We fly mapping, photography and light delivery jobs from sites that crews reach on foot.
They need a folding quadcopter that travels in a case and is ready in minutes.

1. Volume is 300 a year. Wheelbase is 800 mm, measured diagonally between rotor shafts.
2. It lifts a 2.5 kg load as well as its battery.
3. Empty mass, without battery and load, is at most 2.45 kg.
4. Each rotor gives 32 N. Total thrust is at least 1.6 times the full take-off weight.
5. It uses our six-cell packs: 22.2 V nominal, 25.2 V full, 2,000 W at most, 2 kg, 160 × 80 × 70 mm, with an XT90 plug.
6. It takes our load carriers underneath. They have four M4 screws on 84 × 60 mm and a four-pin M8 plug for 12 V, 1 A. Their legs hold the belly 200 mm off the ground.
7. With carrier and pack off and the battery lead tucked in, it fits a case of 400 × 250 × 280 mm inside.
8. It folds and opens by hand, without tools or loose pieces. Open arms have no play.
9. For sharp pictures, no arm may resonate at hover speed, with any load up to the full one.
10. A satellite receiver with compass sits at least 120 mm above the body.
11. It flies in dry weather. A damaged corner can be exchanged without soldering.
12. The maker is a small metalworking shop with an electronics bench. It cannot lay up or cut carbon laminate, and will pay for two moulds at most.

---

**What flight asks of the frame**

1. **Loads.** I expect about 2.78 kg empty with cables, so take-off is 2.78 + 2 + 2.5 = 7.28 kg, or 71.4 N. Hover takes 17.9 N a rotor. Full thrust of 32 N at 263 mm from the fold axis bends each arm with 8.4 N·m.

2. **Rotor speed.** A 470 mm propeller gives 32 N at 4,800 rpm. Thrust goes with speed squared, so hover runs from about 48 turns a second without load to 60 with the full one. The arms must not ring there.

**Getting long arms past each other**

3. **Leaning fold axes.** The hinges are 264 mm apart along the body, but each arm reaches 300 mm. On upright hinges at one height, the arms would collide. Clamp bolts end 19.5 mm from one tube's axis, and the folded socket that they pass stands 11.5 mm from the other's, so staggered hinges would need over 31 mm between them, and the 30 mm body gap would double. Detachable arms would add loose pieces. I lean each axis 9° about its tube instead. A front arm then rises 35 mm at the rotor over its 121° fold and a rear arm sinks as much, which leaves about 15 mm between tubes.

4. **Rear motors hang.** An upright motor and hub stand some 80 mm above the tube. On a folded rear arm they would run into the front hinge. Front motors therefore stand and rear motors hang, and folded pairs face apart.

**A light metal body**

5. **Two plates.** Laminate would be lighter, but this shop cannot cut it. Deck and bottom plate are 2 mm aluminium 7075, 30 mm apart. The deck is pocketed from below to a 0.8 mm skin with 2 mm ribs; the bottom plate has windows. Twelve standoffs tie the plates together, so pack and load reach the forks through both.

6. **Stepped tubes.** The 20 mm arm tubes are 7075, with walls of 2.5, 1.5 and 0.8 mm. At the socket's mouth the stress is 32 × 227 / 537 = 14 MPa, and at the wire hole 32 × 138 / 294 = 15 MPa; where the thinnest wall starts it is 32 × 88 / 223 = 13 MPa. Stiffness decides the root: a plain 20 × 1 tube has half its second moment, 2,700 against 5,370 mm⁴, and would bring the up-and-down resonance toward hover.

**Keeping arm resonance away from hover**

7. **Soft sideways, stiff upward.** Two necks, 5 mm wide, behind each socket's knuckle lower the sideways resonance to an estimated 34 to 39 Hz. Upward they stay stiff, and I estimate 67 Hz empty and 61 Hz loaded. At full thrust the necks carry 20 MPa from lift, 24 from the lean's sideways share and 15 from motor torque: 59 MPa before the notch effect.

**A hinge with wires in it and no play**

8. **Two short pivots.** A through-bolt would block the wires. Each socket instead turns on two short stainless sleeves in bronze bushes, and the wires cross between them. Over 27 mm, the bending alone puts about 310 N on each bush, or 10 MPa; the lock's side force adds up to 175 N to the nearer one, which makes 16 MPa. Plain bushes with 0.04 mm clearance over 31 mm would let the rotor rock by 2 × 0.04 × 263 / 31 = 0.7 mm, and the arm slide 0.2 mm along its axis. Sleeves and bushes therefore taper at 10°, wider outward, and shims under the sleeves set them. One 0.05 mm step thinner than the first shim without play springs each cheek in by 0.025 to 0.05 mm. At an estimated 5,000 N/mm that is 125 to 250 N, more than the 485 × tan 10° + 32 / 2 = 102 N that work to part a taper. It adds up to 15 MPa in the bushes, and about 6.5 N at the rotor when an arm is folded. Wear of only 0.005 mm on a taper takes 0.005 / tan 10° × 5,000 = 142 N of that force, so a worn pivot needs a thinner shim, which goes in from outside.

9. **A wedging pin.** With a plain pin, 0.1 mm of play at 9.5 mm radius would become 2.8 mm at the rotor. My sprung 7 mm pin has a 7° flat that keeps the socket's heel on the fork. It cannot pull the heel there: the pivots' friction comes to as much as 6.5 × 263 / 9.5 = 180 N at the pin, and its 6 N spring raises at most 6 / tan 7° = 49 N. The crew must therefore press each arm open to its stop while the pin goes in. On a front arm, lift and motor torque both push toward folding: 1.32 + 0.78 = 2.1 N·m, or about 220 N on the pin. The wedge holds itself from a friction of 0.06. The pin can go 2 mm deeper for wear.

**Rotors that fit the case**

10. **Drive.** The bought motor gives 250 rpm/V and drives directly. Full thrust needs 0.78 N·m against a peak of 0.8. Hover at full load needs 0.43 against 0.45 rated. Its own two ball bearings carry the rotor. At 20.4 A a motor draws about 446 W, so four draw 1,784 W.

11. **Folding blades.** On its motor, a one-piece 470 mm propeller does not fit the case. Two nylon blades turn in each aluminium hub, and an O-ring under each holds it where it is put. At full speed a 22 g blade pulls with 0.022 × 0.10 × 503² = 560 N, taken in double shear.

**The compass**

12. **Folding mast.** A 4 mm rod holds the receiver 159 mm above the deck. With some 45 g on top it rings near 28 Hz, below hover. A sleeve nut locks the fold; off its thread, it stays on the rod.

**Power and leads**

13. **Plugs inside the body.** The power board feeds each arm through an XT30, which takes peaks of 30 A, with the speed controller limited to 22 A. A short in a crushed arm could start a fire before anyone pulls the battery plug, and a single fuse would have to pass 4 × 20.4 = 82 A, too much for arm wires meant for 22 A. Each arm therefore has its own 30 A blade fuse on the board, loaded to 22 / 30 = 73 % at most. A blown one is pulled out of its holder once the deck is off. Acetal bushes line fork and tube mouth, and a loose wave in the tube gives the wires length for folding. A printed grip takes the pull on the battery leads. The satellite lead lies between the battery pads.

14. **Bought parts.** These are motors, speed controllers, radios, antennas, receiver module, connectors, fuses, straps, dampers, grommets, ties, shims, spacers, board posts, O-rings and fasteners. The flight controller rides on four silicone dampers.

**Making**

- Laser-cut: plates, motor mounts and hub straps in 7075, the steel controller tray, foam and rubber pads. The deck's pockets are milled.
- Milled: forks, sockets, clamps, hub yokes, lock knobs and mast foot. Forks need tilted set-ups because the fold axis leans.
- Turned: standoffs, bushes, sleeves, lock pins, mast lug and nut. Lock pins are hardened and ground.
- Tubes are sawn and bored in steps; the mast rod is sawn and drilled.
- Blades are moulded in PA6-GF30, one mould for each hand.
- Puck and cord grip are printed in PA12, which needs no mould.
- Lock springs are coiled from 304 wire. Power board and flight controller are FR4 boards.

**Assembly and service**

1. Press bushes and dowels into each fork; fit spring, lock pin and knob.
2. Press the mouth bush into the tube, then bond the tube into its socket. Add clamps, motor and speed controller.
3. Join socket and fork, pick the pivot shims, draw the wires through, and solder on the XT30 at the bench.
4. Fit boards, radios and load socket to the bottom plate, then the four corners. Plug in all leads.
5. Close the deck, then fit straps, mast, puck, antennas and propellers.

To exchange a corner, undo 32 screws, lift the deck, pull the plugs and take out the fork with its arm.

**Check against the brief**

1. Wheelbase: met, 799 mm. Volume: not shown. 300 a year take 1,200 forks in tilted set-ups and as many sockets, so the shop's machine hours have to be worked out.
2. Load of 2.5 kg: met on thrust; endurance is untested.
3. Empty mass: **missed**, about 2.78 kg estimated, 13 % over. Metal plates and tubes are the price of the shop's limit, and I know no cheap way to shed 0.33 kg. Ready-cut carbon in the same sizes, at 1.55 against 2.81 g/cm³, would save only 0.28 of their 0.62 kg, and stiffer arms will add some: would you accept a higher limit?
4. Thrust: 32 N a rotor, to be tested; 128 / 71.4 = 1.8 times take-off weight. It needs about 22 V at the speed controller, so it falls as the pack drains. At the nominal 22.2 V that leaves 0.2 V for pack and leads, or 0.2 / 82 = 2.4 mΩ, less than the pack alone has: 32 N is **missed** there. It takes a motor with more rpm/V and a current limit above 22 A, both still to be sized.
5. Pack: size (on pads 154 × 87 mm over all), voltage and plug are met. Power is met in steady flight by a cap: on a full pack the controllers' 22 A limits alone would allow 4 × 22 × 25.2 = 2,218 W, so the flight controller multiplies the measured voltage and current, and throttles all four motors back to hold the total at 2,000 W. Full thrust draws about 1.8 kW with the electronics, before iron and switching losses; whether it fits under the cap, and how far a sudden climb overshoots it, is to be tested.
6. Carrier: its connections are met, with four M4 rivet nuts on 84 × 60 mm and an M8 socket on its own 12 V, 1 A converter. Screw heads in the belly stand 0.65 mm lower than the nuts' flanges, so a 1 mm washer is bonded to each flange, and a flat carrier clears the heads. The rear blades reach 71 mm below the belly, leaving 129 mm to the ground. They sweep to within 400 − 235 = 165 mm of the body's middle: how far do your carriers' legs spread? Until I know, their clearance stays open. Without a carrier it needs a stand.
7. Case: met, about 335 × 220 × 245 mm in 400 × 250 × 280 mm, with antennas swung back.
8. Folding by hand: met once pack and carrier are off, though the carrier's M4 screws may need a tool: are yours captive thumb screws? Whether a crew is ready in minutes has yet to be timed, from case to take-off. Blades, antennas and mast must be laid back before the arms fold. No play: **to be tested** about the fold axis, where the wedge takes it up once the arm is pressed open to its stop; along and across that axis it is met by estimate while the pivots are new, since the cheeks press the tapers together with at least 125 N against the 102 N that work to part them. How soon wear brings play back is to be tested.
9. Resonance: **missed** by estimate, and the weakest point. Fully loaded, 61 Hz stands against 60 turns a second. The arms need a larger tube, at a cost in mass and room between folded arms, and necks that stay as soft sideways, or that resonance climbs from 39 Hz toward the 48 turns of an unloaded hover; the sizes have to be worked out. Tap the first one with its load on.
10. Compass height: met, 159 mm against 120.
11. Dry weather: met; vents and motors are open. Corner exchange: met without soldering, though not quick.
12. Maker's limits: met, with no carbon laminate and two moulds, both for blades.

Three further points remain. Hover torque at full load is only 4 % under the motor's rating, and stiffer arms will use up some of that, so motor temperature needs a test on a hot day. The arm fuses need a test too: with an estimated 25 mΩ in pack, leads and arm, a dead short reaches 25.2 / 0.025 = 1,000 A, about the most that a mini blade fuse breaks, so blow one on the bench with a full pack. The leads from the battery plug to the power board have no fuse; only pulling the plug isolates them. They need a main fuse at the plug that carries the arms' 88 A, or more once the motors' current limit is raised.

**Open points**

The model below does not have the stiffer arms, the main fuse or the motors for full thrust at 22.2 V yet. They hold up its release, as do your answers on mass and on the carriers' legs and screws.

design.py (build123d, millimetres) builds the pieces and their assembly, and ends with product, the parts list, where each made piece names the folder of its shop programs. Its other words: bodies: what moves as one, the first standing still; joins: how the copies of a body hold; joints: a tree, each at 0 in the pose drawn; after: joints that move first; holds_by: the pair that keeps a setting, or hand, or load; lifted: off the floor for this move; flexible: thin and springy; stops: copies that meet at the end of a range; springs: their two ends; cables: drawn only; order: each copy with the way it comes from, and how far; show: about six seconds of the product at work; set: formed after fitting; comes_out: pulls right out; in_place: wound, tied or threaded where it sits; yearly: how many are made in a year; spec: the ratings, loads, sizes and flows of such a product; drives: what moves each axis; tools: tool points with their payload; balances: it walks, flies, swims or balances. Part 1 of 3:

FILE: design.py
"""Folding quadcopter, 800 mm wheelbase. +y is forward; a rear arm is a front arm turned over about x."""
import functools
import math

from build123d import *


# Layout
AXIS_Z = 88  # plane of the four tubes above the lowest blade edge
PIVOT_X, PIVOT_Y = 68, 132  # fold axes
ARM_ANGLE = 34  # open arm, from the cross axis
ARM_L = 263  # fold axis to rotor axis
FOLD = 121
LEAN = 9  # of the fold axis about the tube, so that folded front and rear arms pass each other
CORNERS = {"front right": (1, 1), "front left": (-1, 1), "rear right": (1, -1), "rear left": (-1, -1)}
ROTOR_ANGLE = {"front right": 126, "front left": 49, "rear right": 50, "rear left": 144}  # where the blades point
M3, M3_CLEAR, M3_DEEP = 3, 3.4, 7.5
M3_CORE, M3_CORE_DEEP = 2.5, 8.5
DOWEL_D, FORK_DOWEL_L, MOUNT_DOWEL_L, DOWEL_DEEP, DOWEL_SLIP = 3, 6, 8, 5.5, 3.05  # ISO 2338, pressed into one piece, a slip fit in the other

PLATE_T = 2
PLATE_EDGE = 0.3  # outline, slots, windows and pockets are chamfered, for hands, straps and leads
GAP = 30  # between the plates
BODY_X, BODY_Y, WAIST_X, WAIST_Y = 54.5, 154, 50, 76
BODY_CHAMFER, BODY_RAMP, BODY_R = 9, 6, 4
NOTCH_X, NOTCH_DEEP = 20, 4
STRAP_Y, STRAP_W, STRAP_T, STRAP_BULGE = 38, 30, 2, 58.5
SLOT_W, STRAP_SLOT_L, EAR_L = 3, 34, 38
CROSS_SLOT_Y, CROSS_SLOT_L = -83, 88
PAD_X, PAD_W, PAD_L, PAD_T, PAD_R = 28.5, 30, 154, 3, 1.5  # firm closed-cell EVA foam
FORK_SCREW_X, FORK_SCREW_Y = (26, 41), (100, 138)
FORK_SCREWS = [(sx * x, sy * y) for sx, sy in CORNERS.values() for x in FORK_SCREW_X for y in FORK_SCREW_Y]
FORK_DOWELS = [(sx * sum(FORK_SCREW_X) / 2, sy * y) for sx, sy in CORNERS.values() for y in FORK_SCREW_Y]
# The standoffs carry pack and load in shear to the forks. They stand clear of the straps and the USB plug, on countersunk screws under the pads, and come off with the deck
STANDOFF_AF, STANDOFF_X, STANDOFF_Y = 5.5, 40, (12, 57, 73)
FLAT_HEAD_D, FLAT_SINK_D, FLAT_SCREW_L = 5.5, 6.2, 8  # ISO 14581 M3
STANDOFFS = [(sx * STANDOFF_X, sy * y) for sx, sy in CORNERS.values() for y in STANDOFF_Y]
PAYLOAD_AF, PAYLOAD_X, PAYLOAD_Y = 6, 42, 30  # four M4 hexagon rivet nuts for the load and its carrier or legs, which come off before folding
PAYLOAD_HOLES = [(sx * PAYLOAD_X, sy * PAYLOAD_Y) for sx, sy in CORNERS.values()]
PAYLOAD_WASHER = 4.3, 12, 1  # bonded to the nuts, so that a flat carrier clears the screw heads in the belly
RIVET_M, RIVET_AF, RIVET_HEAD_D, RIVET_HEAD_T, RIVET_L, RIVET_THREAD, RIVET_NECK = 4, 5.9, 9, 1, 8, 4.5, 4.7  # as set
RIVET_COLLAR_D, RIVET_COLLAR_T = 8.1, 1.2  # folded behind the plate
OUTLET_Y, OUTLET_HOLE = 56, 10.2  # the load's 12 V socket in the belly, ahead of the carrier: M8 A-coded, IEC 61076-2-104
OUTLET_M, OUTLET_PITCH, OUTLET_TAIL, OUTLET_FLANGE_D, OUTLET_FLANGE_T, OUTLET_NUT_AF, OUTLET_NUT_T = 10, 0.75, 12, 13, 3, 12, 2.5
OUTLET_MATE, OUTLET_DEEP, OUTLET_CORE, OUTLET_KEY, OUTLET_PCD, OUTLET_PIN, OUTLET_CUP = 8, 7, 5.4, 0.9, 3.5, 1, 3
VENT_W, VENT_L, VENT_X, VENT_Y = 16, 64, (-19, 0, 19), -48  # air to the power board
BAY_Y, BAY_L, CUTOUT_R = sum(FORK_SCREW_Y) / 2, 29, 3.5  # both plates are lightened between the forks' two rows of screws
# The deck is pocketed from below. Its edges, the forks' seats, the ribs between the standoffs and the land over the battery leads keep the full thickness
DECK_SKIN, DECK_RIB, POCKET_W, POCKET_PITCH, POCKET_ROWS = 0.8, 2, 70, 23, 7
POCKET_SPAN, BAY_POCKET_X, NOSE_POCKET_W, NOSE_POCKET_Y = 24, 38, 42, (110, 136)
SHOULDER_POCKET_L, SHOULDER_POCKET_Y = 14, 88.5
DECK_POCKETS = {  # width, length: middles
    (POCKET_W, POCKET_PITCH - DECK_RIB): [(0, (k - POCKET_ROWS // 2) * POCKET_PITCH) for k in range(POCKET_ROWS)],
    (POCKET_SPAN, BAY_L): [(sx * BAY_POCKET_X, sy * BAY_Y) for sx, sy in CORNERS.values()],
    (NOSE_POCKET_W, POCKET_SPAN): [(0, y) for y in NOSE_POCKET_Y],
    (POCKET_W, SHOULDER_POCKET_L): [(0, SHOULDER_POCKET_Y)]}
END_WINDOW_W = 90  # across each end of the bottom plate
SIDE_WINDOW_X, SIDE_WINDOW_Y, SIDE_WINDOW_W, SIDE_WINDOW_L = 21.5, 46, 23, 30  # in the bottom plate, beside the load's socket
RADIO_RIM = 3  # the radios are taped to the rims of two more windows
TRAY_WINDOW = 24  # under the flight controller
FLOOR_Z, DECK_Z = AXIS_Z - GAP / 2, AXIS_Z + GAP / 2 + PLATE_T  # top faces of the two plates

# Fork, about its fold axis
FOOT_EDGE, FOOT_SPINE_X, FOOT_LEG_W, FOOT_BLOCK_Y = 4, 53, 7, 125
FOOT_STEP_X = BODY_X + 0.3
FOOT_RELIEF, FOOT_RELIEF_Y, FOOT_RELIEF_W, LEG_SLOT_W, LEG_SLOT_S, LEG_SLOT_Z = 4, 134, 25, 8, 19, -1.5  # lightening: both faces of the block, and the middle of the leg
FORK_EAR_X, FORK_EAR_Y, FORK_EAR_END_X = 79, 111, 60  # the ear's slanted edge clears the clamp nut of the arm that folds past it
TONGUE_L, TONGUE_IN, TONGUE_OUT = 36, 12, 13.5
FORK_INSIDE_R, FORK_OUTSIDE_R, FORK_BLANK = 5.5, 1.5, 40
CHEEK_T = 3
TONGUE_T, TONGUE_RELIEF_S = 1.5, 9  # beyond the bushes the cheeks only cover the socket, and are relieved on the inside
SOCKET_W, SOCKET_PLAY = 23, 0.1
THRUST_T = 0.5  # the bushes stand so far out of the cheeks, toward the socket
FORK_GAP = SOCKET_W + 2 * (THRUST_T + SOCKET_PLAY)
FORK_HEAD = FORK_GAP + 2 * CHEEK_T
FORK_FLOOR = SOCKET_W / 2 + SOCKET_PLAY
LOCK_ANGLE = FOLD - 90  # the lock pin stands square to the folded arm
SIGHT_S, SIGHT_PITCH, SIGHT_D = 31, 6.5, 3  # three holes across the tongue's end
WIRE_D, WIRE_T, WIRE_Z = 9, 1.5, -1.5  # wire way through the foot, just outside the fold axis, where the wires keep their length as the arm folds
LINER_BORE, LINER_L, LINER_SET = 7.2, 36, 0.2  # keeps the wires off the metal
LINER_RIM_D, LINER_RIM_T, LINER_SEAT_D = 9.8, 1, 10  # its rim lies between fork and knuckle
BUSH_BORE, BUSH_D, BUSH_FLANGE, BUSH_FLANGE_T = 7.2, 10, 11, 0.4  # pressed in from outside; the bore is narrowest at the socket
PIVOT_TAPER = 10  # of bush and sleeve, to the fold axis, so that the arm has no play along or across it
PRESS, RUN, BUSH_CLOSES = 0.04, 0.04, 0.03  # on the diameter; pressing closes a bush's bore
PIVOT_M, PIVOT_SLEEVE_BORE = 5, 5  # the sleeve is reamed H7 and centres on its screw's crests, which sets the fold axis to the heel and the lock
LEAD_IN, DRILL_POINT = 0.3, 118
PIVOT_SHIM_BORE, PIVOT_SHIM_D, PIVOT_SHIM_T, PIVOT_PROUD = 5.1, 7, 0.2, 0.3  # shims under the sleeves set the tapers; the screw's head stays clear of the bush
PIVOT_STACK = SOCKET_PLAY + THRUST_T + CHEEK_T + BUSH_FLANGE_T + PIVOT_PROUD
PIVOT_SLEEVE_L = PIVOT_STACK - PIVOT_SHIM_T

LOCK_Z, LOCK_D, LOCK_TIP, LOCK_TRAVEL, LOCK_RUN = 8, 7, 7.5, 4.5, 0.03
WEDGE_ANGLE, WEDGE_TIP = 7, 2.3  # the flat, and how far it lies from the pin's axis at the tip
LOCK_RESERVE = 2  # the pin can go so much deeper, which takes up 0.25 of scatter and wear
LOCK_BODY_L, LOCK_GUIDE_D, LOCK_GUIDE_L, LOCK_STEM_D, LOCK_STEM_HOLE = 15, 5, 8, 4, 4.1
LOCK_LEAD, LOCK_LEAD_L, LOCK_SEAT = 0.4, 0.7, 44
LOCK_FLOOR = LOCK_TIP + LOCK_BODY_L + LOCK_GUIDE_L + LOCK_TRAVEL
SPRING_D, SPRING_WIRE, SPRING_COILS, SPRING_FREE = 6.6, 0.6, 7, 20.5  # 6 N locked, 9.5 N freed
SPRING_L = LOCK_GUIDE_L + LOCK_TRAVEL
# The knob is a paddle that stands out of the body's open end. A finger presses it toward the middle; when it reaches the fork with the arm open, the lock is worn out
KNOB_HUB, KNOB_HUB_L, KNOB_HOLE, KNOB_EYE = 7, 3, 7.5, 8
KNOB_T, KNOB_W, KNOB_L, KNOB_NECK, KNOB_R, KNOB_LIP_L, KNOB_LIP_H = 4, 16, 30, 12, 3, 2, 1.5
KNOB_S, KNOB_PIN_Z = LOCK_SEAT + LOCK_RESERVE, KNOB_HUB_L + KNOB_T / 2
GUIDE_Y, GUIDE_S, GUIDE_L, GUIDE_HOLE = 7, 38, 20, 3.2  # a dowel in the fork keeps the paddle level
LOCK_L = KNOB_S + KNOB_HUB_L + KNOB_T - LOCK_TIP
SPRING_PIN_D, SPRING_PIN_L = 1.5, 8  # ISO 8752, through the knobs and both ends of the mast's rod

# Socket and tube, along the arm from the fold axis
SOCKET_OUT, WAIST_END, WAIST_R = 14, 20, 6.5  # the outer flank stands out at the heel and under the tube's screw
NOTCH_FROM, NOTCH_TO, NOTCH_R, NOTCH_CLEAR = 4, 18, 1.6, 0.3  # for the open arm; its second flank clears the pin
STOW_FROM, STOW_W = 4.6, 7.1  # a plain notch keeps the arm folded
NECK_S, NECK_W, NECK_R = 6.5, 5, 2.5
WINDOW_H, WINDOW_END, WINDOW_WALL = 10, NECK_S + NECK_R, 2.5  # the wires cross the fold axis here, between the necks
THROAT_D, THROAT_S, SOCKET_BORE, EDGE = 11, 5, 20.2, 0.4
TUBE_D, TUBE_WALL, TUBE_START, TUBE_END = 20, 0.8, WINDOW_END + WINDOW_WALL, 300
TUBE_ROOT_WALL, TUBE_ROOT_END = 2.5, 135
TUBE_MID_WALL, TUBE_MID_END = 1.5, 175  # the wall steps down with the bending moment
TUBE_BORE, TUBE_MID_BORE, TUBE_ROOT_BORE = (TUBE_D - 2 * wall for wall in (TUBE_WALL, TUBE_MID_WALL, TUBE_ROOT_WALL))
TUBE_SCREW_S, TUBE_SCREW_L, TUBE_SCREW_HOLE = 31, 6, 3.05  # clocks and keeps the bonded tube; its head stands out beside the tongue, and its tip ends in the tube's wall, outside the bore
MOUTH_L, MOUTH_SEAT, MOUTH_BORE, MOUTH_FLARE, MOUTH_PRESS = 8, 15.5, 9, 12, 0.1  # a bush, shut in between a shoulder in the tube and the socket, keeps the wires off tube and throat
EXIT_S, EXIT_D, GROMMET_BORE, GROMMET_D, GROMMET_LIP = 125, 10, 7.6, 12.5, 1

# Motor mount, about the rotor axis
CLAMP_S, CLAMP_W, CLAMP_T, CLAMP_H, CLAMP_GAP, CLAMP_BOLT, CLAMP_R = 33, 32, 6, 13.5, 0.6, 13, 1
MOUNT_TAIL, MOUNT_TAIL_W, MOUNT_W, MOUNT_R, MOUNT_END, MOUNT_T = 129, 28, 34, 23, 38, PLATE_T
MOUNT_SHOULDER, MOUNT_RAMP, MOUNT_FILLET = 40, 5, 3
MOUNT_OPEN = 11  # under the motor's shaft
MOUNT_SLOT_W, MOUNT_SLOTS = 18, {-65: 42, -114.5: 21}  # air to the controller: middle, length
MOUNT_Z = CLAMP_H + MOUNT_T
MOUNT_DOWEL = {1: -CLAMP_S, -1: CLAMP_S}  # a dowel through plate, clamp and tube sets the rotor upright: in the inner clamp on the right, the outer on the left
ESC_L, ESC_W, ESC_H, ESC_S, ESC_R = 70, 26, 10, -87, 2.5
ESC_CAP_L, ESC_CAP_W, ESC_CAP_H = 6, 11, 4.4
PHASE_PLUG_L, PHASE_PLUG_W, PHASE_PLUG_H, PHASE_PITCH = 24, 13, 5.2, 3.5  # MR30, mated
TIE_S, TIE_W, TIE_T, TIE_HEAD = -95, 2.5, 1, (4.7, 5, 3.6)
TAIL_PAD_L, TAIL_PAD_W, TAIL_PAD_T = 16, 14, 4  # the tie draws the plate's tail onto the tube through this rubber, which lifts its first mode above the blades' passing

# Outrunner 4316: four M3 on a 25 mm circle below, a 4 mm pilot and two M3 at 12 mm above
MOTOR_D, MOTOR_H, MOTOR_BASE_D, MOTOR_BASE_T, MOTOR_PCD = 50, 45, 46, 4, 25
BELL_FROM, BELL_TO, BELL_WALL, BELL_TAPER, BELL_TOP_T = 5, 38, 2, 3, 1.5
SEAT_D, PILOT_D, PILOT_L, PROP_PITCH_D, PROP_DEEP = 18, 4, 4, 12, 6
STATOR_D, STATOR_STACK, STATOR_Z, COIL_H, STATOR_SLOTS, POLES = 43, 16, 19, 24, 24, 22
SHAFT_D, BEARING_D, BEARING_W, BEARING_TUBE_D, BEARING_Z = 5, 13, 4, 17, (2, 28)
INLET_D, INLET_PCD, INLET_ANGLES = 8, 34, (0, 90, 270)  # cooling air, through plate and base; the leads leave on the fourth side
MOTOR_SCREWS = [(MOTOR_PCD / 2 * math.cos(math.radians(a)), MOTOR_PCD / 2 * math.sin(math.radians(a))) for a in range(45, 360, 90)]

# Propeller, 18.5 x 8.5 inch. Blades are weighed and paired within 0.02 g, and each propeller is balanced on its hub.
BLADE_PIVOT, ROOT_W, ROOT_T, ROOT_L, BLADE_BORE = 22, 16, 4.4, 10, 5.2
GATE_SINK = 0.6  # the gate lies on a flat at the root's end, so that its vestige stays inside the root's circle and clears the yoke
GATE_X = GATE_SINK - ROOT_W / 2
BLADE_ROWS = [  # from the pivot: span, leading edge, trailing edge, thickness, pitch angle
    (ROOT_L, ROOT_W / 2, ROOT_W / 2, ROOT_T, 0), (17, 10, 10.5, ROOT_T, 6), (26, 14, 18, 4.2, 17), (36, 17.5, 27, 4, 23), (50, 18.5, 26, 3.8, 22),
    (80, 17, 23, 3.2, 18), (120, 14.5, 18.5, 2.6, 13.5), (170, 11, 13, 2, 10), (213, 8, 8.5, 1.6, 8.5)]
BLADE_SECTIONS, BLADE_LAND, BLADE_CAMBER, BLADE_FULL = 30, 0.85, 0.04, 36
HUB_W, HUB_BOSS_D, HUB_BOSS_H, HUB_ARM_T, HUB_STRAP_T, HUB_HOLE = 18, 17, 9.5, 3, 2, 3.2
WASHER_BORE, WASHER_D, WASHER_T, BLADE_SLEEVE_D, BLADE_SLEEVE_BORE, ROOT_PLAY = 5.3, 15, 0.5, 5, 3.1, 0.3
ROOT_FLOAT = 0.1  # the root lies between two flat shims, and can rock 0.4 degrees at most
RING_CORD, RING_GAP, RING_POCKET_D = 1.5, 1.2, 8.6  # an O-ring in the yoke, squeezed by a fifth, presses the lower shim, so a folded blade stays put
RING_POCKET = RING_GAP - ROOT_FLOAT
HUB_GAP = ROOT_FLOAT + 2 * WASHER_T + ROOT_T
BLADE_SLEEVE_L = HUB_GAP + RING_POCKET
HUB_FLOOR = HUB_BOSS_H + HUB_ARM_T
HUB_H = HUB_FLOOR + HUB_GAP
HUB_BLOCK = BLADE_PIVOT - ROOT_W / 2 - ROOT_PLAY
BLADE_SWING = 91.8  # until the root meets the yoke

# Mast, from the deck up
MAST_X, MAST_Y, MAST_SCREW = -FORK_SCREW_X[0], BAY_Y, (FORK_SCREW_Y[1] - FORK_SCREW_Y[0]) / 2
CROSS_L, CROSS_W, CROSS_T, CROSS_HUB, CROSS_R, CROSS_SLOT_X, CROSS_SLOT_LEN = 46, 8, 3, 18, 2.5, 15.5, 10
MAST_BOSS_D, MAST_BOSS_H = 12, 13
MAST_PIVOT_Z, MAST_PIN_D, MAST_PIN_HOLE, MAST_PIN_L, MAST_TONGUE, MAST_SLOT_Z, TONGUE_PLAY = 10, 2, 2.2, 10, 4, 5, 0.15
LUG_M, LUG_PITCH, LUG_SHOULDER, LUG_COLLAR, LUG_TOP, LUG_SOCKET = 8, 1.25, 7, 13, 27, 18.5  # from the mast's pivot
NUT_D, NUT_H, NUT_GRIP, NUT_TOP_D, NUT_SKIRT, NUT_PLAY, NUT_LIFT = 15, 30, 22, 10, 22, 0.2, 18
NUT_RING_BORE, NUT_RING_CORD, NUT_GROOVE_D, NUT_GROOVE_W, NUT_GROOVE_Z = 11.5, 1, 13.4, 1.4, 1.5  # an O-ring keeps the nut from shaking loose
# The mast rings at 28 Hz, well under the rotors' speed, and so shields the puck.
ROD_D, ROD_L, GLUE = 4, 135, 0.1
ROD_PIN_LOW, ROD_PIN_HIGH = 2, 6  # from its ends: two parallel cross pins keep the compass facing forward
PUCK_D, PUCK_TOP_D, PUCK_BASE_H, PUCK_LID_H, PUCK_WALL = 66, 50, 7, 9, 1.6
PUCK_SOCKET_D, PUCK_SOCKET_L = 9, 12
SPOUT_Y, SPOUT_W, SPOUT_DEEP, SPOUT_L, SPOUT_R = -29, 6.2, 9, 6, 1  # under the rear rim; the lead leaves along the mast, and so lies level when the mast is laid back
PUCK_PCD, PUCK_BOSS_D, PUCK_SCREW_HOLE, PUCK_PILOT, PUCK_LIP, PUCK_FIT = 44, 6, 2.5, 1.7, 1.2, 0.25
SPOUT_BORE, SPOUT_GRIP, SPOUT_BEND, SPOUT_Z = 3, 1.1, 8, 3.8  # open outward, so that a lead with its plugs is laid in round the bend; a tongue on the lid grips it
GNSS_D, GNSS_T, GNSS_Z, GNSS_SOCKET_Y, PATCH_W, PATCH_H = 54, 1.2, 6, -20.5, 25, 4
ROD_Z = MAST_PIVOT_Z + LUG_TOP - LUG_SOCKET
PUCK_Z = ROD_Z + ROD_L
MAST_SCREWS = [(MAST_X, y) for y in FORK_SCREW_Y]
DECK_SCREWS = [place for place in FORK_SCREWS if place not in MAST_SCREWS]
# The mast is laid back before the front arms are folded over it. It swings toward the middle, so that the puck stands between their inner blades,
# with its rim on the rear strap and its spout over the lane between the pads
MAST_HEADING, MAST_SWING = 10, (-82, 78.7)
LEAD_BOW_Y = MAST_Y + 15  # the puck's lead comes down ahead of the mast's pivot, and so stays slack when the mast is laid forward

# Boards and radios
BOARD_T, BOARD_R, BOARD_HOLE = 1.6, 3, 3.2
POWER_Y, POWER_W, POWER_L, POWER_HOLE_X, POWER_HOLE_Y, POST_H, POST_AF = -48, 71, 77, 31, 34.5, 8, 5.5
POWER_HOLES = [(sx * POWER_HOLE_X, sy * POWER_HOLE_Y) for sx, sy in CORNERS.values()]
BATTERY_PAD_X, BATTERY_PAD_Y, BATTERY_PAD_D = 7, -30, 4
ARM_PAD_X, ARM_PAD_Y, ARM_PAD_D, ARM_PITCH = 28.5, 3, 1.9, 5  # XT30, lying along the board's edges
FUSE_X, FUSE_Y, FUSE_PAD_D, FUSE_PITCH = 12, 10, 1.6, 10  # one for each arm, beside its socket
FUSE_HOLDER, FUSE_BODY = (7, 16, 9), (3.8, 10.9, 16)  # mini blade fuse
FUSES = [(sx * FUSE_X, sy * FUSE_Y) for sx, sy in CORNERS.values()]
XT30_W, XT30_H, XT30_BODY, XT30_NOSE, XT30_PLUG, XT30_WALL, XT30_GRIP = 10, 5.2, 8, 6, 13, 0.6, 0.02
POWER_SOCKET, LOAD_SOCKET = (-9, 33), (9, 33)
CONTROL_Y, CONTROL_W, CONTROL_L, STACK, SPACER_D, SPACER_H = 22, 54, 52, 30.5, 6, 2  # M3 on the usual 30.5 mm square
# Controller and steel tray, 38 g, ride on four hollow silicone balls of 0.3 N/mm: 28 Hz, under the slowest hover.
TRAY_W, TRAY_T, TRAY_R, TRAY_OPEN, DAMPER_PCD = 46, 1.5, 10, 14, 36
DAMPER_D, DAMPER_H, DAMPER_WALL, DAMPER_NECK, DAMPER_LIP_D, DAMPER_LIP_T = 10, 7, 0.7, 5, 7, 1
CONTROL_HOLES = [(sx * STACK / 2, sy * STACK / 2) for sx, sy in CORNERS.values()]
CONTROL_SOCKETS = {"power": (-8, -22), "gnss": (7, -22), "radio": (-8, 22), "receiver": (8, 22), **{name: (23 * sx, 10 * sy) for name, (sx, sy) in CORNERS.items()}}
RADIO, RADIO_AT, RECEIVER, RECEIVER_AT = (26, 28, 8), (-14, 79), (18, 24, 6), (12, 79)
SMA_D, SMA_PITCH, SMA_HOLE, SMA_L, SMA_AF, SMA_NUT_T, SMA_BODY_H = 6.35, 0.706, 6.5, 11, 8, 2, 7  # SMA bulkhead, 1/4-36
SMA_X, SMA_Y = 10, 142
SWIVEL_D, SWIVEL_L, SWIVEL_Z, SWIVEL_PIN, SWIVEL_SWING = 9, 10, 4, 4, 60

# Antennas and battery plug
WHIP_D, WHIP_TIP, WHIP_ELBOW, WHIP_DROOP = 6, 7.5, 9, 6
WHIPS = {"radio": (-1, 135, 223), "receiver": (1, 103, 325)}  # side, length, heading
PLUG_W, PLUG_L, PLUG_H, PLUG_PITCH, PLUG_AT, PLUG_TURN = 22, 30, 10.3, 11, (-38, -238, AXIS_Z), -26  # XT90

# Wires
BATTERY_WIRE, ARM_WIRE, SIGNAL_WIRE, PHASE_WIRE, DATA_WIRE, COAX = 5.5, 3, 1.6, 2.4, 2.6, 1.8
BEND = 3.1  # bend radius in diameters
WIRE_SLACK = [(TUBE_START + 1, 2.2), (TUBE_START + MOUTH_L + 4, 2.2), (42, -3.5), (62, 3.5), (82, -3.5)]  # a loose wave in the tube: along, across
GRIP_Y, GRIP_W, GRIP_T, GRIP_SQUEEZE, GRIP_WINDOW, GRIP_WINDOW_Z = -100, 23, 8, 0.8, 11, 17  # takes the pull on the battery leads
GRIP_H, GRIP_SCREW_X, GRIP_PILOT, GRIP_PILOT_DEEP = GAP - 0.3, 7.5, 2.2, 9
GRIP_SCREWS = [(-GRIP_SCREW_X, GRIP_Y), (GRIP_SCREW_X, GRIP_Y)]

BOTTOM = (Align.CENTER, Align.CENTER, Align.MIN)
TOP = (Align.CENTER, Align.CENTER, Align.MAX)
HINGE = Rot(0, 0, ARM_ANGLE) * Rot(-LEAN, 0, 0)  # in the right fork: x along the arm, z along the fold axis
LOCK = HINGE * Rot(0, 0, -LOCK_ANGLE)  # x along the lock pin, outward


def polar(radius, angle):
    return radius * math.cos(math.radians(angle)), radius * math.sin(math.radians(angle))


def round_corners(sketch, inside, outside):
    """Fillets the outline of the sketch being built: one radius in its hollows, another on its points."""
    face = sketch.sketch.faces()[0]
    hollow = lambda p: sum(face.is_inside(p + Vector(*polar(0.3, a))) for a in range(2, 360, 10)) > 18
    corners = [(Vector(v), hollow(Vector(v))) for v in face.outer_wire().vertices()]
    for radius, kind in ((inside, True), (outside, False)):
        fillet([v for v in sketch.vertices() if any(k == kind and (Vector(v) - p).length < 1e-4 for p, k in corners)], radius)


def body_outline():
    """Both plates, with lobes at their ends, and ears for the straps above and the load below."""
    ears = [(WAIST_X, STRAP_Y - EAR_L / 2 - BODY_RAMP), (BODY_X, STRAP_Y - EAR_L / 2), (BODY_X, STRAP_Y + EAR_L / 2), (WAIST_X, STRAP_Y + EAR_L / 2 + BODY_RAMP)]
    end = [(WAIST_X, WAIST_Y), (BODY_X, WAIST_Y + BODY_RAMP), (BODY_X, BODY_Y - BODY_CHAMFER), (BODY_X - BODY_CHAMFER, BODY_Y)]
    notch = [(NOTCH_X + BODY_RAMP, BODY_Y), (NOTCH_X, BODY_Y - NOTCH_DEEP)]
    quarter = ears + end + notch
    half = quarter + [(-x, y) for x, y in quarter[::-1]]
    with BuildSketch() as outline:
        Polygon(*half, *[(-x, -y) for x, y in half], align=None)
        fillet(outline.vertices(), BODY_R)
    return outline.sketch


def cutouts(places_by_size):
    with BuildSketch() as shapes:
        for (width, length), places in places_by_size.items():
            with Locations(*places):
                RectangleRounded(width, length, CUTOUT_R)
    return shapes.sketch


def make_deck():
    with BuildPart() as deck:
        extrude(body_outline(), amount=-PLATE_T)
        with BuildSketch():
            with GridLocations(2 * WAIST_X, 2 * STRAP_Y, 2, 2):
                SlotOverall(STRAP_SLOT_L, SLOT_W, rotation=90)
            with Locations((0, CROSS_SLOT_Y)):
                SlotOverall(CROSS_SLOT_L, SLOT_W)
        extrude(amount=-PLATE_T, mode=Mode.SUBTRACT)
        with BuildSketch(Plane.XY.offset(-DECK_SKIN)):
            add(cutouts(DECK_POCKETS))
        extrude(amount=-PLATE_T, mode=Mode.SUBTRACT)
        chamfer(deck.edges().group_by(Axis.Z)[0] + deck.edges().group_by(Axis.Z)[-1], PLATE_EDGE)
        with Locations(*FORK_SCREWS):
            Hole(M3_CLEAR / 2)
        with Locations(*STANDOFFS):
            CounterSinkHole(M3_CLEAR / 2, FLAT_SINK_D / 2, counter_sink_angle=90)
    return deck.part


POST_SCREWS = [(x, POWER_Y + y) for x, y in POWER_HOLES]
DAMPERS = [polar(DAMPER_PCD / 2, a) for a in range(0, 360, 90)]
INLETS = [polar(INLET_PCD / 2, a) for a in INLET_ANGLES]
FLOOR_WINDOWS = {  # width, length: middles
    (VENT_W, VENT_L): [(x, VENT_Y) for x in VENT_X],
    (END_WINDOW_W, BAY_L): [(0, BAY_Y), (0, -BAY_Y)],
    (SIDE_WINDOW_W, SIDE_WINDOW_L): [(SIDE_WINDOW_X, SIDE_WINDOW_Y), (-SIDE_WINDOW_X, SIDE_WINDOW_Y)],
    **{(width - 2 * RADIO_RIM, length - 2 * RADIO_RIM): [place] for (width, length, _), place in ((RADIO, RADIO_AT), (RECEIVER, RECEIVER_AT))}}


def bottom_plate_holes():
    return {M3_CLEAR: FORK_SCREWS + STANDOFFS + POST_SCREWS + GRIP_SCREWS, DOWEL_SLIP: FORK_DOWELS, OUTLET_HOLE: [(0, OUTLET_Y)],
            DAMPER_NECK: [(x, CONTROL_Y + y) for x, y in DAMPERS], SMA_HOLE: [(-SMA_X, SMA_Y), (SMA_X, SMA_Y)]}


def payload_holes():
    with BuildSketch() as holes:
        with Locations(*PAYLOAD_HOLES):
            RegularPolygon(PAYLOAD_AF / 2, 6, major_radius=False, rotation=30)
    return holes.sketch


def make_bottom_plate():
    with BuildPart() as plate:
        extrude(body_outline(), amount=-PLATE_T)
        with BuildSketch():
            add(cutouts(FLOOR_WINDOWS))
            with Locations((0, CONTROL_Y)):
                Circle(TRAY_WINDOW / 2)
        extrude(amount=-PLATE_T, mode=Mode.SUBTRACT)
        chamfer(plate.edges().filter_by(Plane.XY), PLATE_EDGE)
        extrude(payload_holes(), amount=-PLATE_T, mode=Mode.SUBTRACT)
        for d, places in bottom_plate_holes().items():
            with Locations(*places):
                Hole(d / 2)
    return plate.part


def make_standoff():
    with BuildPart() as standoff:
        with BuildSketch():
            RegularPolygon(STANDOFF_AF / 2, 6, major_radius=False)
        extrude(amount=GAP)
        with Locations(Pos(0, 0, GAP), Rot(180, 0, 0)):
            CounterSinkHole(M3 / 2, M3 / 2 + LEAD_IN, M3_DEEP, 90)
            Hole(M3_CORE / 2, M3_CORE_DEEP)
    return standoff.part


def make_flat_screw():
    """ISO 14581 M3, from the deck's top face down."""
    edge, cone = (FLAT_SINK_D - FLAT_HEAD_D) / 2, (FLAT_SINK_D - M3) / 2
    with BuildPart() as screw:
        with BuildSketch(Plane.XZ):
            Polygon((0, 0), (0, -FLAT_SCREW_L), (M3 / 2, -FLAT_SCREW_L), (M3 / 2, -cone), (FLAT_HEAD_D / 2, -edge), (FLAT_HEAD_D / 2, 0), align=None)
        revolve(axis=Axis.Z)
        chamfer(screw.edges().filter_by(GeomType.CIRCLE).group_by(Axis.Z)[0], 0.12 * M3)
        with BuildSketch():
            RegularPolygon(1, 6, major_radius=False)
        extrude(amount=-0.8, mode=Mode.SUBTRACT)
    return screw.part


def make_rivet_nut():
    """As set, from the belly up: the plate lies between head and collar, and the hexagon cannot turn in it."""
    with BuildPart() as nut:
        Cylinder(RIVET_HEAD_D / 2, RIVET_HEAD_T, align=TOP)
        with BuildSketch():
            RegularPolygon(RIVET_AF / 2, 6, major_radius=False, rotation=30)
        extrude(amount=RIVET_L)
        with Locations((0, 0, PLATE_T)):
            Cylinder(RIVET_COLLAR_D / 2, RIVET_COLLAR_T, align=BOTTOM)
        Hole(RIVET_M / 2)
        with Locations((0, 0, RIVET_L - RIVET_THREAD)):
            Cylinder(RIVET_NECK / 2, RIVET_L, align=TOP, mode=Mode.SUBTRACT)
    return nut.part


OUTLET_PINS = [polar(OUTLET_PCD / 2, a) for a in range(45, 360, 90)]


def make_outlet_shell():
    """The flange seats on the belly at z = 0, and the load's plug screws in from +z."""
    with BuildPart() as shell:
        Cylinder(OUTLET_M / 2, OUTLET_TAIL, align=TOP)
        Cylinder(OUTLET_FLANGE_D / 2, OUTLET_FLANGE_T, align=BOTTOM)
        chamfer(shell.edges().group_by(Axis.Z)[-1], EDGE)
        Hole(OUTLET_MATE / 2)
    return shell.part


def make_outlet_insert():
    with BuildPart() as insert:
        with Locations((0, 0, -OUTLET_TAIL)):
            Cylinder(OUTLET_MATE / 2 - 0.03, OUTLET_TAIL + OUTLET_FLANGE_T - OUTLET_DEEP, align=BOTTOM)
            Cylinder(OUTLET_CORE / 2, OUTLET_TAIL + OUTLET_FLANGE_T - 0.5, align=BOTTOM)
        with Locations((0, OUTLET_CORE / 2, OUTLET_FLANGE_T)):
            Box(OUTLET_KEY, 0.7, OUTLET_DEEP, align=TOP, mode=Mode.SUBTRACT)
        with Locations(*OUTLET_PINS):
            Hole(OUTLET_PIN / 2 + 0.23)
    return insert.part


def make_outlet_contacts():
    """Two for plus and two for minus, with solder cups behind."""
    with BuildPart() as contacts:
        with Locations(*[(x, y, OUTLET_FLANGE_T - 0.8) for x, y in OUTLET_PINS]):
            Cylinder(OUTLET_PIN / 2 + 0.2, OUTLET_FLANGE_T - 0.8 + OUTLET_TAIL + OUTLET_CUP, align=TOP)
            Hole(OUTLET_PIN / 2 + 0.02, OUTLET_DEEP)
        with Locations(*[(x, y, -OUTLET_TAIL - OUTLET_CUP) for x, y in OUTLET_PINS]):
            Hole(OUTLET_PIN / 2 + 0.02, OUTLET_CUP - 0.8)
    return contacts.part


def make_outlet_nut():
    with BuildPart() as nut:
        with BuildSketch(Plane.XY.offset(-PLATE_T)):
            RegularPolygon(OUTLET_NUT_AF / 2, 6, major_radius=False)
            Circle(OUTLET_M / 2 + 0.04, mode=Mode.SUBTRACT)
        extrude(amount=-OUTLET_NUT_T)
    return nut.part


def make_pad():
    with BuildPart() as pad:
        with BuildSketch():
            RectangleRounded(PAD_W, PAD_L, PAD_R)
        extrude(amount=PAD_T)
    return pad.part


def make_tail_pad():
    with BuildPart() as pad:
        with BuildSketch():
            RectangleRounded(TAIL_PAD_L, TAIL_PAD_W, PAD_R)
        extrude(amount=TAIL_PAD_T)
    return pad.part


def make_strap():
    """Closed over the pads; its slack hangs under the deck's ears."""
    slot, bulge, under = WAIST_X - STRAP_T / 2, STRAP_BULGE - STRAP_T, -PLATE_T
    half = [(slot, PAD_T), (slot, under - 2.5), (bulge, under - 3.5), (bulge, under - 10), (slot - 1, under - 10), (slot - 5, under)]
    with BuildPart() as strap:
        with BuildSketch(Plane.XZ) as loop:
            Polygon(*half[::-1], *[(-x, z) for x, z in half], align=None)
            fillet(loop.vertices(), 2.5)
            inside = loop.sketch_local
            offset(amount=STRAP_T)
            add(inside, mode=Mode.SUBTRACT)
        extrude(amount=STRAP_W / 2, both=True)
    return strap.part


@functools.cache
def fork_outline():
    """Foot, ear and tongue of the right fork, about the fold axis."""
    along, across = Vector(*polar(1, ARM_ANGLE)), Vector(*polar(1, ARM_ANGLE + 90))
    inboard, front = FORK_SCREW_X[0] - FOOT_EDGE, FORK_SCREW_Y[1] + FOOT_EDGE
    back, leg = FORK_SCREW_Y[0] - FOOT_LEG_W / 2, FORK_SCREW_Y[0] + FOOT_LEG_W / 2
    foot = [(inboard, front), (inboard, FOOT_BLOCK_Y), (FOOT_SPINE_X, FOOT_BLOCK_Y), (FOOT_SPINE_X, leg), (inboard, leg), (inboard, back), (FORK_EAR_END_X, back), (FORK_EAR_X, FORK_EAR_Y)]
    ear_root = (FORK_EAR_X - PIVOT_X + TONGUE_IN * across.X) / along.X
    outer_root = (front - PIVOT_Y - TONGUE_OUT * across.Y) / along.Y
    tongue = [(ear_root, -TONGUE_IN), (TONGUE_L, -TONGUE_IN), (TONGUE_L, TONGUE_OUT), (outer_root, TONGUE_OUT)]
    with BuildSketch() as outline:
        Polygon(*[(x - PIVOT_X, y - PIVOT_Y) for x, y in foot], *[along * s + across * a for s, a in tongue], align=None)
        round_corners(outline, FORK_INSIDE_R, FORK_OUTSIDE_R)
    return outline.sketch


def cheek_field(way):
    """What is faced off the upper (1) or lower (-1) cheek, in the lock's frame: all that lies outboard of the plates' edge."""
    outward = (LOCK.inverse() * Pos(1, 0, 0)).position
    edge = lambda t: (BODY_X - PIVOT_X - 0.5 - outward.Y * t - outward.Z * way * FORK_HEAD / 2) / outward.X
    reach = TONGUE_L + FORK_FLOOR
    return [(edge(-reach), -reach), (reach, -reach), (reach, reach), (edge(reach), reach)]


FOOT_HOLES = [(x - PIVOT_X, y - PIVOT_Y) for x in FORK_SCREW_X for y in FORK_SCREW_Y]
FOOT_DOWELS = [(x - PIVOT_X, y - PIVOT_Y) for x, y in FORK_DOWELS[:2]]  # in both faces, since a rear fork is turned over


def relief_outline():
    with BuildSketch() as outline:
        with Locations((FOOT_SPINE_X - PIVOT_X, FOOT_RELIEF_Y - PIVOT_Y)):
            RectangleRounded(TONGUE_L, FOOT_RELIEF_W, FORK_INSIDE_R, align=Align.MAX)
    return outline.sketch


@functools.cache
def make_right_fork():
    span = 2 * (TONGUE_L + FORK_FLOOR)
    with BuildPart() as fork:
        extrude(fork_outline(), amount=FORK_BLANK / 2, both=True)
        for way in (1, -1):
            with Locations((FOOT_STEP_X - PIVOT_X, 0, way * (GAP + FORK_BLANK) / 2)):  # seats of the plates
                Box(span, span, FORK_BLANK, align=(Align.MAX, Align.CENTER, Align.CENTER), mode=Mode.SUBTRACT)
            with BuildSketch(Plane(LOCK).offset(way * FORK_HEAD / 2)):
                Polygon(*cheek_field(way), align=None)
            extrude(amount=way * GAP, mode=Mode.SUBTRACT)
        with Locations(LOCK * Pos(-FORK_FLOOR, 0, 0)):  # room for the socket; its floor stops the arm both ways
            Box(span, span, FORK_GAP, align=(Align.MIN, Align.CENTER, Align.CENTER), mode=Mode.SUBTRACT)
        with Locations(LOCK * Pos(TONGUE_RELIEF_S, 0, 0)):
            Box(span, span, FORK_HEAD - 2 * TONGUE_T, align=(Align.MIN, Align.CENTER, Align.CENTER), mode=Mode.SUBTRACT)
        for way in (1, -1):
            with BuildSketch(Plane.XY.offset(way * GAP / 2)):
                add(relief_outline())
            extrude(amount=-way * FOOT_RELIEF, mode=Mode.SUBTRACT)
        with Locations(LOCK * Pos(-LEG_SLOT_S, FOOT_BLOCK_Y - PIVOT_Y - FORK_INSIDE_R, LEG_SLOT_Z)):
            Box(span, span, LEG_SLOT_W, align=(Align.MAX, Align.MAX, Align.CENTER), mode=Mode.SUBTRACT)
        with Locations(*[HINGE * Rot(turn, 0, 0) * Pos(0, 0, FORK_HEAD / 2) for turn in (0, 180)]):
            CounterSinkHole(BUSH_D / 2, BUSH_D / 2 + LEAD_IN, FORK_HEAD / 2, 90)
            with Locations((SIGHT_S, 0)), GridLocations(0, SIGHT_PITCH, 1, 3):
                Hole(SIGHT_D / 2, FORK_HEAD / 2)
        with Locations(LOCK * Location((-FORK_FLOOR, 0, 0), (0, 90, 0))):  # in the floor: x down the fold axis, z outward
            with Locations((-LOCK_Z, 0)):
                CounterSinkHole(LOCK_D / 2, LOCK_D / 2 + LEAD_IN, LOCK_FLOOR - FORK_FLOOR, DRILL_POINT)
                Hole(LOCK_STEM_HOLE / 2, span)
            with Locations((-WIRE_Z, WIRE_T)):
                Hole(LINER_SEAT_D / 2, LINER_SET + LINER_RIM_T)
                with Locations((0, 0, -LINER_SET - LINER_RIM_T)):
                    CounterSinkHole(WIRE_D / 2, WIRE_D / 2 + LEAD_IN, span, DRILL_POINT)
        for s, y, d in ((LOCK_SEAT, 0, KNOB_HOLE), (GUIDE_S, GUIDE_Y, DOWEL_D)):
            with Locations(LOCK * Location((-s, y, LOCK_Z), (0, -90, 0))):
                Cylinder(d / 2, span, align=BOTTOM, mode=Mode.SUBTRACT)
        faces = lambda places: [Pos(x, y) * Rot(turn, 0, 0) * Pos(0, 0, GAP / 2) for x, y in places for turn in (0, 180)]
        with Locations(*faces(FOOT_HOLES)):
            Hole(M3 / 2, M3_DEEP)
            Hole(M3_CORE / 2, M3_CORE_DEEP)
        with Locations(*faces(FOOT_DOWELS)):
            CounterSinkHole(DOWEL_D / 2, DOWEL_D / 2 + LEAD_IN, DOWEL_DEEP, 90)
    return fork.part


def make_left_fork():
    with BuildPart() as fork:
        add(make_right_fork())
        mirror(about=Plane.YZ, mode=Mode.REPLACE)
    return fork.part


def pivot_bore(s):
    """Radius of a pivot bush's bore, at s from its end at the socket."""
    return BUSH_BORE / 2 + s * math.tan(math.radians(PIVOT_TAPER))


def make_pivot_bush():
    """From the cheek's outer face inward."""
    length = BUSH_FLANGE_T + CHEEK_T + THRUST_T
    with BuildPart() as bush:
        Cylinder(BUSH_FLANGE / 2, BUSH_FLANGE_T, align=TOP)
        Cylinder((BUSH_D + PRESS) / 2, CHEEK_T + THRUST_T, align=BOTTOM)
        chamfer(bush.edges().group_by(Axis.Z)[-1], LEAD_IN)
        with Locations((0, 0, -BUSH_FLANGE_T)):
            Cone(pivot_bore(length), pivot_bore(0), length, align=BOTTOM, mode=Mode.SUBTRACT)
    return bush.part


def sleeve(d, bore, length):
    with BuildPart() as part:
        Cylinder(d / 2, length, align=BOTTOM)
        chamfer(part.edges().filter_by(GeomType.CIRCLE), LEAD_IN)
        Cylinder(bore / 2, length, align=BOTTOM, mode=Mode.SUBTRACT)
    return part.part


def make_pivot_sleeve():
    """From its shim outward. It fits the bush's bore as pressing leaves it."""
    start, closed = PIVOT_SHIM_T - SOCKET_PLAY, BUSH_CLOSES / 2
    with BuildPart() as part:
        Cone(pivot_bore(start) - closed, pivot_bore(start + PIVOT_SLEEVE_L) - closed, PIVOT_SLEEVE_L, align=BOTTOM)
        Cylinder(PIVOT_SLEEVE_BORE / 2, PIVOT_SLEEVE_L, align=BOTTOM, mode=Mode.SUBTRACT)
    return part.part


def make_blade_sleeve():
    return sleeve(BLADE_SLEEVE_D, BLADE_SLEEVE_BORE, BLADE_SLEEVE_L)


def make_wire_bush():
    with BuildPart() as bush:
        Cylinder(WIRE_D / 2 + PRESS, LINER_L, align=BOTTOM)
        chamfer(bush.edges().group_by(Axis.Z)[-1], LEAD_IN)
        Cylinder(LINER_RIM_D / 2, LINER_RIM_T, align=BOTTOM)
        Cylinder(LINER_BORE / 2, LINER_L, align=BOTTOM, mode=Mode.SUBTRACT)
    return bush.part


def make_mouth_bush():
    """From the tube's mouth inward."""
    r = (MOUTH_SEAT + MOUTH_PRESS) / 2
    with BuildPart() as bush:
        Cylinder(r, MOUTH_L, align=BOTTOM)
        chamfer(bush.edges().group_by(Axis.Z)[-1], LEAD_IN)
        with Locations((0, 0, MOUTH_L)):
            CounterSinkHole(MOUTH_BORE / 2, MOUTH_FLARE / 2, counter_sink_angle=60)
        with Locations(Rot(180, 0, 0)):
            CounterSinkHole(MOUTH_BORE / 2, MOUTH_BORE / 2 + LEAD_IN, counter_sink_angle=60)
    return bush.part


def make_lock_pin():
    """From its tip along +z, with the wedge's flat toward -y."""
    body, guide, stem, shoulder = (LOCK_D - LOCK_RUN) / 2, LOCK_GUIDE_D / 2, (LOCK_STEM_D - RUN) / 2, LOCK_BODY_L + LOCK_GUIDE_L
    with BuildPart() as pin:
        with BuildSketch(Plane.XZ):
            Polygon((0, 0), (body - LOCK_LEAD, 0), (body, LOCK_LEAD_L), (body, LOCK_BODY_L), (guide, LOCK_BODY_L), (guide, shoulder), (stem, shoulder), (stem, LOCK_L), (0, LOCK_L), align=None)
        revolve(axis=Axis.Z)
        chamfer(pin.edges().filter_by(GeomType.CIRCLE).group_by(Axis.Z)[-1], LEAD_IN)
        with Locations(Location((0, -WEDGE_TIP, 0), (WEDGE_ANGLE, 0, 0))):
            Box(LOCK_D, LOCK_D, 2 * LOCK_BODY_L, align=(Align.CENTER, Align.MAX, Align.CENTER), mode=Mode.SUBTRACT)
        with Locations((0, 0, KNOB_S + KNOB_PIN_Z - LOCK_TIP)):
            Cylinder(SPRING_PIN_D / 2, LOCK_D, rotation=(0, 90, 0), mode=Mode.SUBTRACT)
    return pin.part


def make_lock_spring():
    with BuildPart() as spring:
        Cylinder(SPRING_D / 2, SPRING_L, align=BOTTOM)
        Cylinder(SPRING_D / 2 - SPRING_WIRE, SPRING_L, align=BOTTOM, mode=Mode.SUBTRACT)
    return spring.part


def knob_outline():
    half = [(KNOB_EYE / 2, -KNOB_EYE / 2), (KNOB_EYE / 2, KNOB_EYE / 2), (KNOB_W / 2, KNOB_NECK), (KNOB_W / 2, KNOB_L)]
    with BuildSketch() as outline:
        Polygon(*half, *[(-x, y) for x, y in half[::-1]], align=None)
        round_corners(outline, FORK_INSIDE_R, KNOB_R)
    return outline.sketch


def make_lock_knob():
    """From its seat in the fork along +z; the paddle reaches along +y, and a lip at its end keeps the finger on."""
    with BuildPart() as knob:
        with BuildSketch(Plane.XY.offset(KNOB_HUB_L + KNOB_T)):
            add(knob_outline())
        extrude(amount=-KNOB_T - KNOB_LIP_H)
        with Locations((0, KNOB_L - KNOB_LIP_L, KNOB_HUB_L)):
            Box(2 * KNOB_W, 2 * KNOB_L, KNOB_HUB_L, align=(Align.CENTER, Align.MAX, Align.MAX), mode=Mode.SUBTRACT)
        Cylinder(KNOB_HUB / 2, KNOB_HUB_L, align=BOTTOM)
        with Locations(Rot(180, 0, 0)):
            CounterSinkHole(LOCK_STEM_D / 2, LOCK_STEM_D / 2 + LEAD_IN, counter_sink_angle=90)
        with Locations((0, GUIDE_Y)):
            Hole(GUIDE_HOLE / 2)
        with Locations((0, 0, KNOB_PIN_Z)):
            Cylinder(SPRING_PIN_D / 2, KNOB_W, rotation=(0, 90, 0), mode=Mode.SUBTRACT)
    return knob.part

NOTCH_ANGLE = 180 - LOCK_ANGLE  # where the pin meets the open arm's knuckle


def socket_outline():
    """A round knuckle with a heel that lies on the fork's floor when the arm is open."""
    r, floor = SOCKET_W / 2, polar(FORK_FLOOR, NOTCH_ANGLE)
    heel = floor[0] + (SOCKET_OUT - floor[1]) * math.tan(math.radians(LOCK_ANGLE))
    with BuildSketch() as outline:
        with BuildLine():
            Polyline((0, -r), (TONGUE_L, -r), (TONGUE_L, SOCKET_OUT), (heel, SOCKET_OUT), floor, polar(r, NOTCH_ANGLE + 5))
            CenterArc((0, 0), r, NOTCH_ANGLE + 5, FOLD - 5)
        make_face()
        with Locations(((WINDOW_END + WAIST_END) / 2, r + WAIST_R)):
            SlotCenterToCenter(WAIST_END - WINDOW_END, 2 * WAIST_R, mode=Mode.SUBTRACT)
    return outline.sketch


def notch_outline():
    """One flank has the wedge's slope."""
    flank, clear = lambda s: WEDGE_TIP + (s - LOCK_TIP) * math.tan(math.radians(WEDGE_ANGLE)), -LOCK_D / 2 - NOTCH_CLEAR
    with BuildSketch() as outline:
        with Locations(Rot(0, 0, NOTCH_ANGLE)):
            Polygon((NOTCH_FROM, clear), (NOTCH_TO, clear), (NOTCH_TO, flank(NOTCH_TO)), (NOTCH_FROM, flank(NOTCH_FROM)), align=None)
        fillet(outline.vertices(), NOTCH_R)
    return outline.sketch


def stow_outline():
    """The folded arm's notch, which runs on into the inner side of the necks."""
    with BuildSketch() as outline:
        with Locations((-STOW_W / 2, -STOW_FROM)):
            RectangleRounded(STOW_W / 2 + NECK_S, NOTCH_TO - STOW_FROM, NOTCH_R, align=(Align.MIN, Align.MAX))
    return outline.sketch


def make_socket():
    with BuildPart() as socket:
        extrude(socket_outline(), amount=SOCKET_W / 2, both=True)
        chamfer(socket.edges().group_by(Axis.Z)[0] + socket.edges().group_by(Axis.Z)[-1], EDGE)
        with BuildSketch():
            add([notch_outline(), stow_outline()])
            with Locations((NECK_S, 0)), GridLocations(0, NECK_W + NOTCH_TO, 1, 2):
                SlotOverall(NOTCH_TO, 2 * NECK_R, rotation=90)
        extrude(amount=SOCKET_W, both=True, mode=Mode.SUBTRACT)
        with BuildSketch(Plane.XZ.offset(WINDOW_WALL - SOCKET_OUT)):
            with Locations((WINDOW_END - SOCKET_W, 0)):
                SlotOverall(2 * SOCKET_W, WINDOW_H)
        extrude(amount=2 * SOCKET_W, mode=Mode.SUBTRACT)
        with Locations(Location((TONGUE_L, 0, 0), (0, 90, 0))):
            CounterSinkHole(SOCKET_BORE / 2, SOCKET_BORE / 2 + EDGE, TONGUE_L - TUBE_START, 90)
            Hole(THROAT_D / 2, TONGUE_L - THROAT_S)
        Cylinder(PIVOT_M / 2, SOCKET_W, mode=Mode.SUBTRACT)
        with Locations(Location((TUBE_SCREW_S, SOCKET_OUT, 0), (-90, 0, 0))):
            Hole(M3 / 2, SOCKET_OUT)
    return socket.part


TUBE_DOWELS = [Rot(side * LEAN, 0, 0) * Pos(ARM_L + s, 0, TUBE_D / 2) for side, s in MOUNT_DOWEL.items()]


def make_arm_tube():
    with BuildPart() as tube:
        with BuildSketch(Plane.XY):
            step = lambda s, small, large: [(s - (large - small) / 2 / math.tan(math.radians(DRILL_POINT / 2)), small / 2), (s, large / 2)]
            Polygon((TUBE_START, TUBE_ROOT_BORE / 2), *step(TUBE_ROOT_END, TUBE_ROOT_BORE, TUBE_MID_BORE), *step(TUBE_MID_END, TUBE_MID_BORE, TUBE_BORE), (TUBE_END, TUBE_BORE / 2),
                    (TUBE_END, TUBE_D / 2), (TUBE_START, TUBE_D / 2), align=None)
        revolve(axis=Axis.X)
        with Locations(Location((TUBE_START, 0, 0), (0, -90, 0))):
            Hole(MOUTH_SEAT / 2, MOUTH_L)
        ends = tube.edges().filter_by(GeomType.CIRCLE).group_by(Axis.X)
        chamfer(ends[0] + ends[-1], LEAD_IN)
        with Locations((TUBE_SCREW_S, 0)):  # through both walls, for left and right arms
            Cylinder(TUBE_SCREW_HOLE / 2, SOCKET_W, rotation=(90, 0, 0), mode=Mode.SUBTRACT)
        with Locations(*TUBE_DOWELS):
            Hole(DOWEL_SLIP / 2, TUBE_D / 2)
        with Locations((EXIT_S, 0, TUBE_D / 2)):
            Hole(EXIT_D / 2, TUBE_D / 2)
    return tube.part


def make_grommet():
    """As it sits in the tube's curved wall."""
    with BuildPart() as grommet:
        with BuildSketch(Plane.YZ):
            Circle(TUBE_D / 2 + GROMMET_LIP)
            Circle(TUBE_ROOT_BORE / 2 - GROMMET_LIP, mode=Mode.SUBTRACT)
        extrude(amount=GROMMET_D, both=True)
        Cylinder(GROMMET_D / 2, TUBE_D, align=BOTTOM, mode=Mode.INTERSECT)
        Cylinder(GROMMET_BORE / 2, TUBE_D, align=BOTTOM, mode=Mode.SUBTRACT)
        add(make_arm_tube().moved(Pos(-EXIT_S, 0, 0)), mode=Mode.SUBTRACT)
    return grommet.part


def clamp_outline():
    with BuildSketch() as outline:
        with Locations((0, CLAMP_GAP / 2)):
            Rectangle(CLAMP_W, CLAMP_H - CLAMP_GAP / 2, align=(Align.CENTER, Align.MIN))
        fillet(outline.vertices().group_by(Axis.Y)[-1], CLAMP_R)
        Circle(TUBE_D / 2, mode=Mode.SUBTRACT)
    return outline.sketch


def make_clamp_half():
    """The tube runs along z."""
    with BuildPart() as clamp:
        extrude(clamp_outline(), amount=CLAMP_T / 2, both=True)
        with Locations(*[Location((x, CLAMP_H, 0), (-90, 0, 0)) for x in (-CLAMP_BOLT, CLAMP_BOLT)]):
            Hole(HUB_HOLE / 2, CLAMP_H)
        with Locations(Location((0, CLAMP_H, 0), (-90, 0, 0))):
            CounterSinkHole(DOWEL_D / 2, DOWEL_D / 2 + LEAD_IN, CLAMP_H, 90)
    return clamp.part


CLAMP_BOLTS = [(sx * CLAMP_S, sy * CLAMP_BOLT) for sx, sy in CORNERS.values()]


def motor_plate_outline():
    half = [(MOUNT_END, MOUNT_W / 2), (-MOUNT_SHOULDER, MOUNT_W / 2), (-MOUNT_SHOULDER - MOUNT_RAMP, MOUNT_TAIL_W / 2), (-MOUNT_TAIL, MOUNT_TAIL_W / 2)]
    with BuildSketch() as outline:
        Polygon(*half, *[(x, -y) for x, y in half[::-1]], align=None)
        Circle(MOUNT_R)
        fillet(outline.vertices().filter_by(lambda v: abs(v.X) > MOUNT_R or abs(v.Y) > 1), MOUNT_FILLET)
    return outline.sketch


def make_motor_plate():
    with BuildPart() as plate:
        extrude(motor_plate_outline(), amount=-MOUNT_T)
        with BuildSketch():
            Circle(MOUNT_OPEN / 2)
            with Locations(*INLETS):
                Circle(INLET_D / 2)
            for x, length in MOUNT_SLOTS.items():
                with Locations((x, 0)):
                    SlotOverall(length, MOUNT_SLOT_W)
        extrude(amount=-MOUNT_T, mode=Mode.SUBTRACT)
        with Locations(*MOTOR_SCREWS, *CLAMP_BOLTS):
            Hole(M3_CLEAR / 2)
        with Locations(*[(s, 0) for s in MOUNT_DOWEL.values()]):
            Hole(DOWEL_SLIP / 2)
    return plate.part


def make_motor_base():
    with BuildPart() as base:
        with BuildSketch():
            Circle(MOTOR_BASE_D / 2)
            with Locations(*INLETS):
                Circle(INLET_D / 2, mode=Mode.SUBTRACT)
        extrude(amount=MOTOR_BASE_T)
        Cylinder(BEARING_TUBE_D / 2, BEARING_Z[1] + BEARING_W, align=BOTTOM)
        Cylinder(BEARING_D / 2 - 1, MOTOR_H, align=BOTTOM, mode=Mode.SUBTRACT)
        Cylinder(BEARING_D / 2, BEARING_Z[0] + BEARING_W, align=BOTTOM, mode=Mode.SUBTRACT)
        with Locations((0, 0, BEARING_Z[1])):
            Cylinder(BEARING_D / 2, BEARING_W, align=BOTTOM, mode=Mode.SUBTRACT)
        with Locations(*MOTOR_SCREWS):
            Cylinder(M3 / 2, MOTOR_BASE_T, align=BOTTOM, mode=Mode.SUBTRACT)
    return base.part


def make_motor_stator():
    with BuildPart() as stator:
        with Locations((0, 0, STATOR_Z)):
            Cylinder(STATOR_D / 2 - 1.5, COIL_H)  # the coils stand out above and below the stack
            fillet(stator.edges().filter_by(GeomType.CIRCLE), 2)
            Cylinder(STATOR_D / 2, STATOR_STACK)
            Cylinder(BEARING_TUBE_D / 2, MOTOR_H, mode=Mode.SUBTRACT)
            with PolarLocations(STATOR_D / 2, STATOR_SLOTS):
                Box(18, 0.8, MOTOR_H, mode=Mode.SUBTRACT)
    return stator.part


def make_motor_bearing():
    return washer(SHAFT_D + RUN, BEARING_D, BEARING_W)
